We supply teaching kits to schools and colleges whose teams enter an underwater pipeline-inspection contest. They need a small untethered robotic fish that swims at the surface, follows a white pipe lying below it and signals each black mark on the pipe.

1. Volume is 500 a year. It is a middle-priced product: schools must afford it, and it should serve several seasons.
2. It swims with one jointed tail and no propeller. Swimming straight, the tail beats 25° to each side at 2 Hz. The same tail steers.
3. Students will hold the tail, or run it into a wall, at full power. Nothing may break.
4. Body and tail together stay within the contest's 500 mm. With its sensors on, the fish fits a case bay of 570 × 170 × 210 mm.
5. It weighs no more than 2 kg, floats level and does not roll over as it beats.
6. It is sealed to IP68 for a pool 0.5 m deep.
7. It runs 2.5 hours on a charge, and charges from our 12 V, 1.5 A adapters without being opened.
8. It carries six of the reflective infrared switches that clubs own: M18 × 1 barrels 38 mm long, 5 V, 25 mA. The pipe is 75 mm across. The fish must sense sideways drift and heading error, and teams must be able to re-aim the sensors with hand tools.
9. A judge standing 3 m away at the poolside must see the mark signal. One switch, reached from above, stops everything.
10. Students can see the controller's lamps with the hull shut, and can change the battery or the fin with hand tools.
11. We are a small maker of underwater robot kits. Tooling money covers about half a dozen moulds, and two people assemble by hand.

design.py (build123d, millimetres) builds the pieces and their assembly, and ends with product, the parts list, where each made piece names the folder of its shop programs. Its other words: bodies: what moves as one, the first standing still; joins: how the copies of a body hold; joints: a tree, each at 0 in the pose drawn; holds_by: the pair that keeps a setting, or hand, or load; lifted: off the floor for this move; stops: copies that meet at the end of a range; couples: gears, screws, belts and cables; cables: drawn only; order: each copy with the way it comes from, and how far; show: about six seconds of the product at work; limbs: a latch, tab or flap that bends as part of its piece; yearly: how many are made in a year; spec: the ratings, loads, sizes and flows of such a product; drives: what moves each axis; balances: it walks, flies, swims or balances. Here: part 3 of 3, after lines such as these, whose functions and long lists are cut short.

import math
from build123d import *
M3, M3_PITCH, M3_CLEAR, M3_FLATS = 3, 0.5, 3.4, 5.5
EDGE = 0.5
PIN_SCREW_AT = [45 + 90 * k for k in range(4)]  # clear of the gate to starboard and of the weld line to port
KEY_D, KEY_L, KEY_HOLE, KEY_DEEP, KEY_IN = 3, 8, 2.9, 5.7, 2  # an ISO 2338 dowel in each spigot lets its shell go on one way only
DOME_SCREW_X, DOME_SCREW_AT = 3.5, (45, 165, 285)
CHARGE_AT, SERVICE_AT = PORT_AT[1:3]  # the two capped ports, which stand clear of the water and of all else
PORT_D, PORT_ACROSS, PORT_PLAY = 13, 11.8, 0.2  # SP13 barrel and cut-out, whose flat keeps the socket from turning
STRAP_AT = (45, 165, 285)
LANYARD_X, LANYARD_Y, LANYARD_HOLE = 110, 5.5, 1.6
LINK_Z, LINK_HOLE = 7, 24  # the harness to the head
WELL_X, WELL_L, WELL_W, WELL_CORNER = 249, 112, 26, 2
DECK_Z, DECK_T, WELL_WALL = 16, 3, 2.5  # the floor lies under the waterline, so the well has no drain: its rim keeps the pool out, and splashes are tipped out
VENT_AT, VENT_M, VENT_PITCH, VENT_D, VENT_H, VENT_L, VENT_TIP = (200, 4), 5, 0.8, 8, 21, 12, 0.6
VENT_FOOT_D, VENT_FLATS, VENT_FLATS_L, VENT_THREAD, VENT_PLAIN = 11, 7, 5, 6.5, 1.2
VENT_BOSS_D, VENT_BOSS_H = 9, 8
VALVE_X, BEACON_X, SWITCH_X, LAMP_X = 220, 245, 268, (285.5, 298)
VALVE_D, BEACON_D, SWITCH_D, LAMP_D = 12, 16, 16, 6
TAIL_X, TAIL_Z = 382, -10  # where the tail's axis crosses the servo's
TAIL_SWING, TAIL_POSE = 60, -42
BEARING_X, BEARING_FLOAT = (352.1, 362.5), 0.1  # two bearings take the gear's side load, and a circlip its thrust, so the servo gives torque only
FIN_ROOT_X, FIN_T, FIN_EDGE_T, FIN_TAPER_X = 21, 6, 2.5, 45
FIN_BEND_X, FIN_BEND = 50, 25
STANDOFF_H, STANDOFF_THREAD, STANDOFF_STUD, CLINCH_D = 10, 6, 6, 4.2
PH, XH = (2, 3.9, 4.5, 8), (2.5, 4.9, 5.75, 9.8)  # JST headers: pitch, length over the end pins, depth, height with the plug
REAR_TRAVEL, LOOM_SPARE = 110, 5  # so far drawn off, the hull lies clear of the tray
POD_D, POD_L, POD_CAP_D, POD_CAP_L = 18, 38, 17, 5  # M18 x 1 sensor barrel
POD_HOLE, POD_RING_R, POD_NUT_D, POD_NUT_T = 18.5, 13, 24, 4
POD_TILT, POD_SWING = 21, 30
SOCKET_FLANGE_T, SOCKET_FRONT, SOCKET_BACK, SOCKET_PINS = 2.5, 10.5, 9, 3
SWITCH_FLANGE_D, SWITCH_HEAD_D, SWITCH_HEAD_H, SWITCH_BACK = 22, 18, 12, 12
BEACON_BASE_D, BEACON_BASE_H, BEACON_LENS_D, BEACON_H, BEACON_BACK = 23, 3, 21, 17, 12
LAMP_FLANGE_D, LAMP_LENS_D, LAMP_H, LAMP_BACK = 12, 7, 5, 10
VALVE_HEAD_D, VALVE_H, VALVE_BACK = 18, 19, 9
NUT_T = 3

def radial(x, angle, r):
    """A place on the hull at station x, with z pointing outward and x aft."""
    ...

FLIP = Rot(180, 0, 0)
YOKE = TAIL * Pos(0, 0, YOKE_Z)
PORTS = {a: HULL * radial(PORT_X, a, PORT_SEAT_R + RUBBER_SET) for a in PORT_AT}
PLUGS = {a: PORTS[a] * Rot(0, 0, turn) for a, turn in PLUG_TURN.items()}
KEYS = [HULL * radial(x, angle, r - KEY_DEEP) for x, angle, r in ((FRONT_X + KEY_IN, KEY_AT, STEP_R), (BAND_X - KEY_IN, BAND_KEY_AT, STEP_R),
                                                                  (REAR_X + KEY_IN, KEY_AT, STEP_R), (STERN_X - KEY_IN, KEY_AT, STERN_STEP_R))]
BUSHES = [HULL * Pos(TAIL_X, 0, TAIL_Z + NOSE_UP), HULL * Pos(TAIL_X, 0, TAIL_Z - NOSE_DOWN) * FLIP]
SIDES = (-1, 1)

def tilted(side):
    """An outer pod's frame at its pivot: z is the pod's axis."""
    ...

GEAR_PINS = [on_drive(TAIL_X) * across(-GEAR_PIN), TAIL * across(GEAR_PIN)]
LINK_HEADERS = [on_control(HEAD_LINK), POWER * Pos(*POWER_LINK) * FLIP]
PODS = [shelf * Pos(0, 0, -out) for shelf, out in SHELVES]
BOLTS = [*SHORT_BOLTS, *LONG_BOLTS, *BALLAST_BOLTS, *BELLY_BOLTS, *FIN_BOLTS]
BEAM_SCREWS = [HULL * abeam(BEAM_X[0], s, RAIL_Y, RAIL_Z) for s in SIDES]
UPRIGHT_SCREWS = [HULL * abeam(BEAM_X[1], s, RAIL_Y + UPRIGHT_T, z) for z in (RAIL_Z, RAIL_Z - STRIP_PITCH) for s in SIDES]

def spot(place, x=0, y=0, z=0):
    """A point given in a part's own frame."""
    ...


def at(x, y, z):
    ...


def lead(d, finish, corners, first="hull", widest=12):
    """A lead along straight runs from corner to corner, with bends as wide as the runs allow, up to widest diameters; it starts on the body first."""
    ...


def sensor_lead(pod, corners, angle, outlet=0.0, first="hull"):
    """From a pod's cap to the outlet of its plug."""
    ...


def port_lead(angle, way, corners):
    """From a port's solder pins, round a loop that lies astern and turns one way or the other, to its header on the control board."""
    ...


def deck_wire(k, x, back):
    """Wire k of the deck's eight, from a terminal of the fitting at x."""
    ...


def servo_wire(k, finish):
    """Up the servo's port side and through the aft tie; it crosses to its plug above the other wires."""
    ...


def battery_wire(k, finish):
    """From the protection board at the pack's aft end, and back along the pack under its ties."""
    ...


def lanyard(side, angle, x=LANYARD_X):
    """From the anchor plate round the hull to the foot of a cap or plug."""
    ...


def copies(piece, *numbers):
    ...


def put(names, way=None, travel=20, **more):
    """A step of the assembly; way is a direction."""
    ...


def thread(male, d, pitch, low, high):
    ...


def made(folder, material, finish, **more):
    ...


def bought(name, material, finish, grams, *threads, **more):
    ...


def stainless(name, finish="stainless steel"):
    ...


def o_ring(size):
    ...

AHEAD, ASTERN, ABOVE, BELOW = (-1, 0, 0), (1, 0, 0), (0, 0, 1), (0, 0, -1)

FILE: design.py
YELLOW, BLACK, ANODISED = "#f7d117 plastic", "black plastic", "#1e1e20 anodised aluminium"
SERVO = "hobby servo standard 60 g, digital, metal gears, 180 deg, 6 to 8.4 V, 1.5 N m, 2.2 A at stall"
PORT = "sealed circular panel socket SP13, {} pins, 5 A, IP68, with nut and cap"
PLUG = "sealed circular cable plug SP13, 4 pins, angled, 5 A, IP68"
SWITCH = "sealed push button 16 mm, latching, 24 V 5 A, IP68"
LAMP = "sealed panel indicator lamp 6 mm, LED, 5 V 10 mA, red, IP68"
BEACON = "sealed panel indicator lamp 16 mm, LED, 5 V 20 mA, frosted dome, IP68"
FLANGED_SCREW = bought("flanged button head screw ISO 7380-2 M3 x 10, hexagon socket 2, stainless", "stainless steel 316", "stainless steel", 0.85, thread(True, M3, M3_PITCH, 0, -10))
SOCKET_THREADS = [thread(True, PORT_D, 1, 0, -SOCKET_BACK), thread(True, PORT_D, 1, SOCKET_FLANGE_T, SOCKET_FRONT)]
CAP_THREAD = thread(False, PORT_D, 1, SOCKET_FLANGE_T + EDGE, SOCKET_FRONT)
SOCKET_NAMES = {**dict(zip(PLUGS, copies("Port socket", 1, 2, 3, 4))), CHARGE_AT: "Charge socket-1", SERVICE_AT: "Service socket-1"}
CONTROL_HEADERS = [*copies("Four-pin header", 1, 2, 3, 4), "Charge header-1", "Service header-1", "Link header-1"]
POWER_HEADERS = ["Servo header-1", "Battery header-1", "Deck header-1"]
POD = "potted infrared reflective switch M18 x 1, 5 V 25 mA, NPN, 30 to 800 mm, IP68"
BOLT_NAMES = [*copies("Short frame screw", 1, 2), *copies("Long frame screw", 1, 2, 3, 4), *copies("Ballast screw", 1, 2, 3, 4), *copies("Belly screw", 1, 2), *copies("Fin screw", 1, 2)]
TAIL_MID = -TAIL_POSE


def bolt(*numbers):
    """The steps for screws of BOLTS and their lock nuts."""
    return [step for n in numbers for step in (put(BOLT_NAMES[n - 1], BOLTS[n - 1][0], BOLTS[n - 1][1] + 10), put(f"Lock nut-{n}", BOLTS[n - 1][0] * FLIP, 10))]


def pod_parts(n):
    return [f"Infrared pod-{n}", f"Pod cap-{n}", f"Pod lamp-{n}"]


def pod_steps(n):
    """A pod gets its upper nut, drops into its bracket, and is locked from below; the inner and belly pods have two tapered rings under each nut."""
    place = PODS[n - 1]
    upper, lower = ([put(f"Aim ring-{k}", place * FLIP, 42) for k in pair if n > 2] for pair in ((4 * n - 10, 4 * n - 11), (4 * n - 9, 4 * n - 8)))
    return [{"group": f"pod {n}", "steps": [put(pod_parts(n)), put(f"Pod nut-{n}", place * FLIP, 42), *upper]}, put(f"@pod {n}", place, 36),
            *lower, put(f"Pod nut-{n + 6}", place * FLIP, 36)]


def key_step(n):
    return put(f"Key pin-{n}", KEYS[n - 1], KEY_L)


def bush_steps(n):
    """A bush gets its two O-rings, and is pressed into the nose."""
    place = BUSHES[n - 1]
    return [{"group": f"bush {n}", "steps": [put(f"Tail bush-{n}"), put(f"Shaft O-ring-{n}", place * FLIP, 6), put(f"Bush O-ring-{n}", place * FLIP, 6)]}, put(f"@bush {n}", place, 14)]


def beat(centre, swing, seconds):
    """One stroke to each side; the fin trails behind the tail."""
    return [{"move": {"tail": TAIL_MID + centre + side * swing, "fin bend": -side * 18}, "seconds": seconds / 2} for side in (1, -1)]


# Supply rails and leads
# Battery: two lithium cells, 7.4 V 2.6 Ah, with protection board and thermistor -> J1 of the power board -> 5 A fuse -> J2, loom -> main switch (the stop: it cuts servo and logic).
# Charging: 12 V 1.5 A from a mains adapter ashore -> charge socket -> control board -> link -> 2 A fuse -> diode, which keeps the wet socket dead -> charge controller
#   -> battery, ahead of the switch: 1.2 A, then 8.4 V at the cells, and only while the thermistor reads 0 to 50 deg C. A relief valve opens the hull at 0.3 bar.
# Servo rail: 7.4 V behind its own 3 A fuse and a transistor, 2.2 A at stall -> J4, servo lead in the loom (minus, plus, 50 Hz pulse); the servo holds its own driver and potentiometer.
#   The controller reads the servo's current on a shunt, and opens the transistor after 1 s over 1.5 A; a controller in reset leaves it open.
# Logic rail: 5 V 1 A from the step-down converter -> J5, link harness -> control board -> four port leads -> ports -> sensor leads, 25 mA a pod, two inputs a port.
# The link also carries the servo's pulse, switch and current, the battery's voltage and the mark beacon. The loom's eight deck wires serve beacon, switch, power lamp and charge lamp.
# Leads are soldered and potted into their sockets and plugs; each of the two lower plugs is potted round the leads of two pods.
CABLES = [
    sensor_lead(0, [22, (32, -63, -3), (70, -66, -56), (118, -66, -54), (116, -52, -10), (56, -52, -9), (58, -68, -50), 47], 15, first="port pod"),
    sensor_lead(1, [16, (18, 62, -22), (62, 51, -14), (108, 51, -10), (110, 65, -52), (58, 65, -52), 56], 195, first="starboard pod"),
    sensor_lead(2, [13, (4, -36, 6), (48, -52, -14), (68, -62, -50), (112, -62, -49), (112, -48, -15), (64, -46, -14), 48], 315, 1.8),
    sensor_lead(3, [12, (-2, 34, 7), (22, 44, -26), (62, 34, -54), 34], 255, 1.8),
    sensor_lead(4, [12, (163, -59, -19), (134, -56, -17), (112, -62, -19), (78, -60, -19), 36], 315, -1.8),
    sensor_lead(5, [12, (163, 60, -23), (135, 48, -34), (84, 44, -34), (80, 26, -55), 18], 255, -1.8),
    lanyard(1, CHARGE_AT), lanyard(1, SERVICE_AT, LANYARD_X - 1.5), lanyard(-1, 15),
    port_lead(15, 1, [(118, -17, 24)]),
    port_lead(CHARGE_AT, -1, [(118, -6.5, 28), (110, -6.5, 28)]),
    port_lead(SERVICE_AT, -1, [(118, 7, 28), (110, 6.5, 28)]),
    port_lead(195, -1, [(118, 17, 24)]),
    port_lead(255, -1, [(114, 30, -8), (110, 28, 24)]),
    port_lead(315, 1, [(114, -30, -4), (110, -28, 24)]),
    lead(3, "white plastic", [spot(LINK_HEADERS[0], z=PH[3]), spot(LINK_HEADERS[0], z=PH[3] + 11), at(126, 0, 26), at(126, 0, -15), at(145, 0, -15), at(145, 0, LINK_Z),
                              spot(LINK_HEADERS[1], z=PH[3])]),
    *[battery_wire(k, f"{colour} plastic") for k, colour in enumerate(("black", "red", "white", "white"))],
    *[deck_wire(2 * n + k, x, back) for n, (x, back) in enumerate(((BEACON_X, BEACON_BACK), (SWITCH_X, SWITCH_BACK), *[(x, LAMP_BACK) for x in LAMP_X])) for k in (0, 1)],
    *[servo_wire(k, f"{colour} plastic") for k, colour in enumerate(("brown", "red", "orange"))],
]

product = {
    "name": "Single-joint robotic fish for pipeline inspection",
    "yearly": 500,
    "pieces": {
        "Dome": made("dome", "PC", "clear"),
        "Dome ring": made("dome_ring", "acetal (POM)", BLACK),
        "Front hull": made("front_hull", "ABS", YELLOW),
        "Bulkhead": made("bulkhead", "acetal (POM)", BLACK),
        "Rear hull": made("rear_hull", "ABS", YELLOW),
        "Well": made("well", "ABS", YELLOW, threads=[{"male": False, "d": VENT_M, "pitch": VENT_PITCH, "from": [VENT_AT[0] - WELL_X, VENT_AT[1], DECK_Z],
                                                      "to": [VENT_AT[0] - WELL_X, VENT_AT[1], DECK_Z - DECK_T - VENT_BOSS_H]}]),
        "Deck plate": made("deck_plate", "aluminium 5052-H32", ANODISED),
        "Port gasket": made("port_gasket", "rubber EPDM", "black rubber"),
        "Vent pipe": made("vent_pipe", "aluminium 6061-T6", ANODISED, threads=[thread(True, VENT_M, VENT_PITCH, -VENT_PLAIN, -VENT_L), thread(False, M3, M3_PITCH, VENT_H, VENT_H - VENT_THREAD)]),
        "Strap": made("strap", "aluminium 5052-H32", ANODISED),
        "Lanyard plate": made("lanyard_plate", "aluminium 5052-H32", "#f7d117 paint"),
        "Stern cap": made("stern_cap", "acetal (POM)", BLACK),
        "Servo mount": made("servo_mount", "aluminium 6061-T6", "aluminium"),
        "Coupling": made("coupling", "aluminium 7075-T6", "aluminium"),
        "Tail bush": made("tail_bush", "acetal (POM)", BLACK),
        "Tail shaft": made("tail_shaft", "stainless steel 316", "stainless steel"),
        "Yoke": made("yoke", "aluminium 6061-T6", ANODISED),
        "Fin": made("fin", "rubber EPDM", "black rubber"),
        "Fin clamp": made("fin_clamp", "aluminium 6061-T6", ANODISED),
        "Head tray": made("head_tray", "aluminium 5052-H32", "aluminium"),
        "Battery tray": made("battery_tray", "aluminium 5052-H32", "aluminium"),
        "Control board": made("control_board", "FR4", "blue"),
        "Power board": made("power_board", "FR4", "green"),
        "Ballast strip": made("ballast_strip", "stainless steel 316", "stainless steel"),
        "Saddle": made("saddle", "aluminium 6061-T6", ANODISED),
        "Cross beam": made("cross_beam", "aluminium 6061-T6", ANODISED),
        "Rail": made("rail", "aluminium 7075-T6", ANODISED),
        "Upright": made("upright", "aluminium 7075-T6", "#4d3a30 anodised aluminium"),
        "Front bar": made("front_bar", "aluminium 5052-H32", ANODISED),
        "Twin bracket": made("twin_bracket", "aluminium 5052-H32", ANODISED),
        "Port pod arm": made("port_pod_arm", "aluminium 5052-H32", ANODISED),
        "Starboard pod arm": made("starboard_pod_arm", "aluminium 5052-H32", ANODISED),
        "Belly bracket": made("belly_bracket", "aluminium 7075-T6", "#596068 anodised aluminium"),
        "Aim ring": made("aim_ring", "acetal (POM)", BLACK),
        "Dome O-ring": o_ring("77x2"),
        "Hull O-ring": o_ring("74x2.5"),
        "Stern O-ring": o_ring("53x2.5"),
        "Shaft O-ring": o_ring("5.5x1.5"),
        "Bush O-ring": o_ring("15.5x1.5"),
        "Vent O-ring": o_ring("5x1.5"),
        "Valve O-ring": o_ring("12x1.5"),
        "Deck O-ring": o_ring("16x1.5"),
        "Lamp O-ring": o_ring("6x1.5"),
        "Vent washer": {"bought": "NYLON M3", "finish": BLACK},
        "Key pin": stainless("ISO2338 3x8", "blackened steel"),
        "Ring insert": {"bought": "INSERT M3x3"},
        # Every screw that has no lock nut has a nylon locking patch, which the standard names leave out
        "Dome screw": stainless("ISO7380 M3x5"),
        "Vent screw": stainless("ISO7380 M3x6", "blackened steel"),
        "Head screw": FLANGED_SCREW,
        "Stern screw": FLANGED_SCREW,
        "Front strap screw": stainless("ISO7380 M3x12", "blackened steel"),
        "Rear strap screw": stainless("ISO7380 M3x12"),
        "Lanyard screw": stainless("TAPPING 2.2x6.5"),
        "Tray screw": stainless("ISO7380 M3x8"),
        "Board screw": stainless("ISO7380 M3x5"),
        "Mount screw": stainless("ISO7380 M3x10"),
        "Servo screw": stainless("ISO7380 M3x6"),
        "Servo washer": stainless("ISO7089 M3"),
        "Mitre gear": bought("mitre gear module 1, 16 teeth, 20 deg, bore 6 with pin hole, mounting distance 14, hardened", "steel C45, hardened", "blackened steel", 6.5),
        "Gear pin": bought("slotted spring pin ISO 8752 2 x 10, heavy duty", "spring steel", "blackened spring steel", 0.15, flexible=True),
        "Circlip": bought("inverted bore circlip 21 x 1, groove 22 x 1.1", "spring steel", "blackened spring steel", 1),
        "Fin screw": stainless("ISO7380 M3x16", "blackened steel"),
        "Keel screw": stainless("ISO7380 M3x30"),
        "Short frame screw": stainless("ISO7380 M3x10"),
        "Long frame screw": stainless("ISO7380 M3x12"),
        "Ballast screw": stainless("ISO7380 M3x25"),
        "Belly screw": stainless("ISO7380 M3x20"),

        "Beam screw": stainless("ISO7380 M3x10"),
        "Upright screw": stainless("ISO7380 M3x12"),
        "Lock nut": stainless("ISO10511 M3"),
        "Clinch standoff": stainless("STANDOFF M3x8"),
        "Standoff": bought("male-female hexagon standoff M3 x 10 + 6, 5.5 across flats, brass", "brass", "brass", 2.23, thread(True, M3, M3_PITCH, -0.75, -STANDOFF_STUD),
                           thread(False, M3, M3_PITCH, STANDOFF_H, STANDOFF_H - STANDOFF_THREAD)),
        "Keel spacer": bought("round spacer M3 x 10, bore 3.2, outside 6, nylon", "pa6", BLACK, 0.23),
        "Bearing inner ring": {"bought": "BEARING 6801"},
        "Bearing outer ring": {"bought": "BEARING 6801"},
        "Cross pin": bought("slotted spring pin ISO 8752 2 x 16, heavy duty, stainless", "stainless spring steel 301", "stainless steel", 0.24, flexible=True),
        "Servo case": bought(SERVO, "pa6, glass-filled", BLACK, 58.5),
        "Servo output": bought(SERVO, "steel", "steel", 1.5),
        "Battery": bought("lithium battery pack 2S 18650, 7.4 V 2.6 Ah, 5 A, with protection board and thermistor", "lithium cells in a sleeve", "blue plastic", 100),
        "Battery tie": bought("cable tie 4.8 x 200, nylon, 220 N", "pa66", "natural white nylon", 0.9, flexible=True),
        "Loom sleeve": bought("expandable braided sleeve 6 mm, polyester, 200 long", "pet", BLACK, 0.8, flexible=True),
        "Loom tie": bought("cable tie 2.5 x 100, nylon, 80 N", "pa66", "natural white nylon", 0.2, flexible=True),
        "Lead tie": bought("cable tie 3.6 x 140, nylon, 180 N", "pa66", BLACK, 0.4, flexible=True),
        "Port socket": bought(PORT.format(4), "pa66", BLACK, 4, *SOCKET_THREADS),
        "Charge socket": bought(PORT.format(2), "pa66", BLACK, 4, *SOCKET_THREADS),
        "Service socket": bought(PORT.format(5), "pa66", BLACK, 4, *SOCKET_THREADS),
        "Port nut": bought("thin panel nut M13x1, hexagon 16, 3 thick, brass", "brass", "nickel", 2.2, thread(False, PORT_D, 1, 0, NUT_T)),
        "Port cap": bought("sealing cap for SP13 socket, IP68", "pa66", BLACK, 3, CAP_THREAD),
        "Charge cap": bought("sealing cap for SP13 socket, IP68", "pa66", BLACK, 3, CAP_THREAD),
        "Sensor plug": bought(PLUG, "pa66", BLACK, 5),
        "Plug ring": bought(PLUG, "pa66", "#3a3a36 plastic", 1.5, CAP_THREAD),
        "Relief valve": bought("pressure relief valve M12 x 1 for battery housings, opens at 0.3 bar, IP68", "pa66", BLACK, 6, thread(True, VALVE_D, 1, 0, -VALVE_BACK)),
        "Valve nut": bought("thin panel nut M12x1, hexagon 14, 2 thick, brass", "brass", "nickel", 0.95, thread(False, VALVE_D, 1, 0, 2)),
        "Mark beacon": bought(BEACON, "pa66", BLACK, 4, thread(True, BEACON_D, 1, 0, -BEACON_BACK)),
        "Beacon lens": bought(BEACON, "pc", "#d9cdd0 plastic", 3),
        "Main switch": bought(SWITCH, "pa66", BLACK, 9, thread(True, SWITCH_D, 1, 0, -SWITCH_BACK)),
        "Switch button": bought(SWITCH, "stainless steel 316", "stainless steel", 2.5),
        "Deck nut": bought("thin panel nut M16x1, hexagon 19, 2.5 thick, brass", "brass", "nickel", 2.3, thread(False, SWITCH_D, 1, 0, 2.5)),
        "Deck lamp": bought(LAMP, "pa66", BLACK, 0.8, thread(True, LAMP_D, 0.75, 0, -LAMP_BACK)),
        "Lamp lens": bought(LAMP, "pc", "red plastic", 0.15),
        "Lamp nut": bought("thin panel nut M6x0.75, hexagon 8, 2 thick, brass", "brass", "nickel", 0.45, thread(False, LAMP_D, 0.75, 0, 2)),
        "Infrared pod": bought(POD, "abs", "#d8b13c plastic", 15, thread(True, POD_D, 1, 0, POD_L)),
        "Pod cap": bought(POD, "abs", BLACK, 1.4),
        "Pod lamp": bought(POD, "pc", "red plastic", 0.05),
        "Pod nut": bought("knurled ring nut M18 x 1, plastic", "pa66", BLACK, 0.8, thread(False, POD_D, 1, 0, POD_NUT_T)),
        "Four-pin header": bought("JST PH header with keyed plug, 4 pins, 2 A", "pa66", "white plastic", 0.4),
        "Link header": bought("JST PH header with keyed plug, 8 pins, 2 A", "pa66", "white plastic", 0.7),
        "Charge header": bought("JST PH header with keyed plug, 2 pins, 2 A", "pa66", "white plastic", 0.2),
        "Service header": bought("JST PH header with keyed plug, 5 pins, 2 A", "pa66", "white plastic", 0.5),
        "Battery header": bought("JST XH header with keyed plug, 4 pins, 3 A", "pa66", "white plastic", 0.7),
        "Deck header": bought("JST XH header with keyed plug, 8 pins, 3 A", "pa66", "white plastic", 1.3),
        "Servo header": bought("JST XH header with keyed plug, 3 pins, 3 A", "pa66", "white plastic", 0.5),
    },
    "bodies": {
        "hull": ["Bulkhead-1"],
        "tail": ["Yoke-1", "Tail shaft-1", *copies("Cross pin", 1, 2), "Mitre gear-2", "Gear pin-2", "Fin-1", "Fin clamp-1", *copies("Fin screw", 1, 2), *copies("Lock nut", 13, 14)],
        "drive": ["Servo output-1", "Coupling-1", *copies("Bearing inner ring", 1, 2), "Mitre gear-1", "Gear pin-1"],
        "port pod": ["Port pod arm-1", *pod_parts(1), *copies("Pod nut", 1, 7)],
        "starboard pod": ["Starboard pod arm-1", *pod_parts(2), *copies("Pod nut", 2, 8)],
    },
    "joins": [
        ["Well-1", "Rear hull-1", "glue"],
        ["Beacon lens-1", "Mark beacon-1", "glue"], *[[f"Lamp lens-{n}", f"Deck lamp-{n}", "glue"] for n in (1, 2)],  # as they are sold
        *[[f"Key pin-{n}", name, "press"] for n, name in enumerate(("Dome ring-1", "Bulkhead-1", "Bulkhead-1", "Stern cap-1"), 1)],
        *[[name, "Dome ring-1", "press"] for name in copies("Ring insert", 1, 2, 3)],  # knurled, and melted in with a hot tip
        *[[name, "Stern cap-1", "press"] for name in copies("Tail bush", 1, 2)],
        *[[name, "Coupling-1", "press"] for name in copies("Bearing inner ring", 1, 2)], ["Circlip-1", "Stern cap-1", "snap"],
        *[[f"Gear pin-{n}", name, "press"] for n, shaft in ((1, "Coupling-1"), (2, "Tail shaft-1")) for name in (f"Mitre gear-{n}", shaft)],
        *[[name, other, "press"] for name in copies("Cross pin", 1, 2) for other in ("Yoke-1", "Tail shaft-1")],
        *[[name, "Head tray-1", "press"] for name in copies("Clinch standoff", 1, 2, 3, 4)],  # clinched
        *[[name, "Control board-1", "solder"] for name in CONTROL_HEADERS],
        *[[name, "Power board-1", "solder"] for name in (*POWER_HEADERS, "Link header-2")],
        *[[name, other, "tie"] for name in copies("Battery tie", 1, 2) for other in ("Battery-1", "Battery tray-1")],
        *[[name, "Well-1", "tie"] for name in copies("Loom tie", 1, 2, 3, 4)], *[[name, "Battery tray-1", "tie"] for name in copies("Loom tie", 5, 6)],
        *[[name, "Loom sleeve-1", "tie"] for name in copies("Loom tie", 1, 2, 5, 6)],
        *[[f"Lead tie-{n}", f"Rail-{n}", "tie"] for n in (1, 2)],
    ],
    "joints": [
        {"name": "tail", "type": "hinge", "on": "hull", "moves": "tail", "at": at(TAIL_X, 0, TAIL_Z), "axis": ABOVE, "range": [TAIL_MID - TAIL_SWING, TAIL_MID + TAIL_SWING]},
        {"name": "servo", "type": "hinge", "on": "hull", "moves": "drive", "at": at(BEARING_X[0], 0, TAIL_Z), "axis": ASTERN},
        # The outer pods are set by hand, with the fish afloat or held up, and clamped by two screws each.
        *[{"name": f"{name} pod tilt", "type": "hinge", "on": "hull", "moves": f"{name} pod", "at": spot(tilted(side)), "axis": [0, 1, 0], "range": [-POD_SWING, POD_SWING],
           "holds_by": [f"{name.title()} pod arm-1", "Front bar-1"], "lifted": True} for name, side in zip(("port", "starboard"), SIDES)],
    ],
    "stops": [{"joint": f"{name} pod tilt", "at": end, "between": [f"{name.title()} pod arm-1", f"Long frame screw-{n}"]}
              for name, n in (("port", 3), ("starboard", 4)) for end in (-POD_SWING, POD_SWING)],
    "couples": [{"follows": "servo", "drive": "tail", "ratio": 1, "between": ["Mitre gear-1", "Mitre gear-2"]}],
    "limbs": [{"name": "fin bend", "of": "Fin-1", "box": [[FIN_BEND_X, -FIN_T, -60], [110, FIN_T, 60]], "at": spot(YOKE, FIN_BEND_X), "axis": ABOVE, "range": [-FIN_BEND, FIN_BEND]}],
    # 1.5 N m at stall, a third of that for good, and 0.15 s for 60 degrees, through mitre gears of 95%
    "drives": [{"joint": "tail", "by": ["Servo case-1", "Servo output-1"], "rated": 0.47, "peak": 1.4, "speed": 400, "brake": False}],
    "balances": True,
    "cables": CABLES,
    "order": [
        put("Bulkhead-1"), key_step(2), key_step(3),
        put("Hull O-ring-2", AHEAD, 8), put("Hull O-ring-3", ASTERN, 8),
        put(copies("Standoff", 1, 2, 3), ASTERN, 30),
        {"group": "power board", "steps": [put("Power board-1"), put(POWER_HEADERS, ASTERN), put("Link header-2", AHEAD)]},
        put("@power board", ASTERN, 30), put(copies("Board screw", 5, 6, 7), ASTERN, 25),
        put("Battery tray-1", ASTERN), put(copies("Tray screw", 3, 4), ASTERN, 12),
        put("Battery-1", ABOVE, 30), put(copies("Battery tie", 1, 2), in_place="tied"),
        {"group": "rear hull", "steps": [
            put("Rear hull-1"),
            {"group": "deck", "steps": [
                put("Well-1"), put("Deck plate-1", ABOVE, 30), put(["Vent O-ring-1", "Valve O-ring-1", *copies("Deck O-ring", 1, 2), *copies("Lamp O-ring", 1, 2)], ABOVE, 30),
                put("Vent pipe-1", ABOVE, 45),
                put(["Mark beacon-1", "Beacon lens-1"], ABOVE, 45), put("Deck nut-1", BELOW),
                put(["Main switch-1", "Switch button-1"], ABOVE, 45), put("Deck nut-2", BELOW),
                put("Relief valve-1", ABOVE, 45), put("Valve nut-1", BELOW),
                *[step for n in (1, 2) for step in (put([f"Deck lamp-{n}", f"Lamp lens-{n}"], ABOVE, 45), put(f"Lamp nut-{n}", BELOW))]]},
            put("@deck", ABOVE, 45), put(copies("Loom tie", 3, 4), in_place="tied"),
            {"group": "tail module", "steps": [
                put("Stern cap-1"), key_step(4), *bush_steps(2),
                {"group": "tail shaft", "steps": [put("Tail shaft-1"), put("Mitre gear-2", ABOVE, 25), put("Gear pin-2", GEAR_PINS[1], 14)]},
                put("@tail shaft", ABOVE, 45), *bush_steps(1),
                put("Yoke-1", YOKE * Rot(0, 90, 0), 30), put(copies("Cross pin", 1, 2), YOKE * Rot(90, 0, 0), 24),
                {"group": "drive shaft", "steps": [
                    put("Coupling-1"), *[put([f"Bearing inner ring-{n}", f"Bearing outer ring-{n}"], way) for n, way in ((1, AHEAD), (2, ASTERN))],
                    put("Mitre gear-1", ASTERN, 10), put("Gear pin-1", GEAR_PINS[0], 14)]},
                put("@drive shaft", AHEAD, 40), put("Circlip-1", AHEAD, 12),
                {"group": "servo", "steps": [
                    put(["Servo case-1", "Servo output-1"]), put("Servo mount-1", ASTERN),
                    put(copies("Servo washer", 1, 2, 3, 4), AHEAD, 35), put(copies("Servo screw", 1, 2, 3, 4), AHEAD, 35)]},
                # The servo goes on centred, with the tail straight; any tooth of the gears will do, and the controller trims the last half tooth of the spline.
                put("@servo", AHEAD), put(copies("Mount screw", 1, 2, 3, 4), AHEAD, 45), put("Stern O-ring-1", AHEAD, 45)]},
            put("@tail module", ASTERN, 55),  # the servo's lead goes ahead of it through both ties, and is drawn taut from the mouth
            *[put(f"Stern screw-{k + 1}", radial(0, a, 0)) for k, a in enumerate(PIN_SCREW_AT)],
            # The sleeve is threaded on outside the mouth, before the contacts go into their two plugs.
            put("Loom sleeve-1", AHEAD, 145), put(copies("Loom tie", 1, 2), in_place="tied")]},
        # While the rear hull lies clear of the battery tray, the plugs go into the power board and the loom is tied to the tray's wall.
        put(copies("Loom tie", 5, 6), in_place="tied"), put("@rear hull", ASTERN, REAR_TRAVEL),
        {"group": "port module", "steps": [
            put("Front hull-1"),
            *[step for k, (a, place) in enumerate(PORTS.items()) for step in (put(f"Port gasket-{k + 1}", place, 5), put(SOCKET_NAMES[a], place), put(f"Port nut-{k + 1}", place * FLIP, 10))],
            put("Lanyard plate-1", radial(0, STRAP_AT[0], 0), 5), put("Lanyard screw-1", radial(0, STRAP_AT[0], 0), 8)]},
        put("@port module", AHEAD, 25),
        *[put(f"{name}-{k + 1}", radial(0, a, 0), 14) for k, a in enumerate(STRAP_AT) for name in ("Strap", "Front strap screw", "Rear strap screw")],
        {"group": "head", "steps": [
            put("Dome ring-1"), key_step(1), *[put(f"Ring insert-{k + 1}", radial(0, a, 0), 6) for k, a in enumerate(DOME_SCREW_AT)], put("Hull O-ring-1", ASTERN, 8),
            {"group": "head tray", "steps": [
                put("Head tray-1"), put(copies("Clinch standoff", 1, 2, 3, 4), BELOW, 12),
                {"group": "control board", "steps": [put("Control board-1"), put(CONTROL_HEADERS, ABOVE)]},
                put("@control board", ABOVE), put(copies("Board screw", 1, 2, 3, 4), ABOVE, 10)]},
            put("@head tray", ASTERN, 75), put(copies("Tray screw", 1, 2), ASTERN, 12),
            put("Dome O-ring-1", AHEAD, 55), put("Dome-1", AHEAD, 55),
            *[put(f"Dome screw-{k + 1}", radial(0, a, 0), 8) for k, a in enumerate(DOME_SCREW_AT)]]},
        put("@head", AHEAD, 40),  # the port leads and the link are plugged in first
        *[put(f"Head screw-{k + 1}", radial(0, a, 0)) for k, a in enumerate(PIN_SCREW_AT)],
        put("Vent washer-1", ABOVE, 10), put("Vent screw-1", ABOVE, 12),
        put("Charge cap-1", PORTS[CHARGE_AT], 12), put("Port cap-1", PORTS[SERVICE_AT], 12),
        *[put([f"Sensor plug-{k + 1}", f"Plug ring-{k + 1}"], place, 12) for k, place in enumerate(PLUGS.values())],
        put("Fin-1", YOKE * Rot(-90, 0, 0)), put("Fin clamp-1", YOKE * Rot(-90, 0, 0)), *bolt(13, 14),
        {"group": "sensor frame", "steps": [
            put("Ballast strip-1"), put("Belly bracket-1", BELOW, 10), *bolt(11, 12), put(copies("Cross beam", 1, 2), BELOW), *bolt(7, 8, 9, 10),
            put(copies("Rail", 1, 2), ABOVE), *[put(f"Beam screw-{k + 1}", place, 12) for k, place in enumerate(BEAM_SCREWS)],
            put(copies("Upright", 1, 2), ASTERN), *[put(f"Upright screw-{k + 1}", place, 14) for k, place in enumerate(UPRIGHT_SCREWS)],
            put("Front bar-1", AHEAD, 30), put("Port pod arm-1", (0, -1, 0)), put("Starboard pod arm-1", (0, 1, 0)), *bolt(3, 4, 5, 6),
            put("Twin bracket-1", AHEAD), *bolt(1, 2),
            *[step for n in range(1, len(PODS) + 1) for step in pod_steps(n)],
            put(["Saddle-1", "Keel spacer-1"], ABOVE, 10)]},
        put("@sensor frame", BELOW, 200), put(copies("Keel screw", 1, 2), BELOW, 35),
        put(copies("Lead tie", 1, 2), in_place="tied"),
    ],
    "show": [{"light": True, "seconds": 0.4}, *beat(0, 28, 0.7), *3 * beat(0, 28, 0.5), *beat(35, 25, 0.8), *2 * beat(35, 25, 0.5), *beat(-35, 25, 0.6), *2 * beat(-35, 25, 0.5),
             {"move": {"tail": 0, "fin bend": 0}, "seconds": 0.3}],
    "spec": {"grams": 1600, "volts": 7.4, "watts": 6, "ip": 68, "run_hours": 2.5,
             "work": [{"drive": "servo", "by": "motor", "out": "tail", "travel": 2 * TAIL_SWING, "newtons": 1000, "rated": 1500}],
             "loads": [{"joint": "tail", "newton_metres": 1.4}]},
}
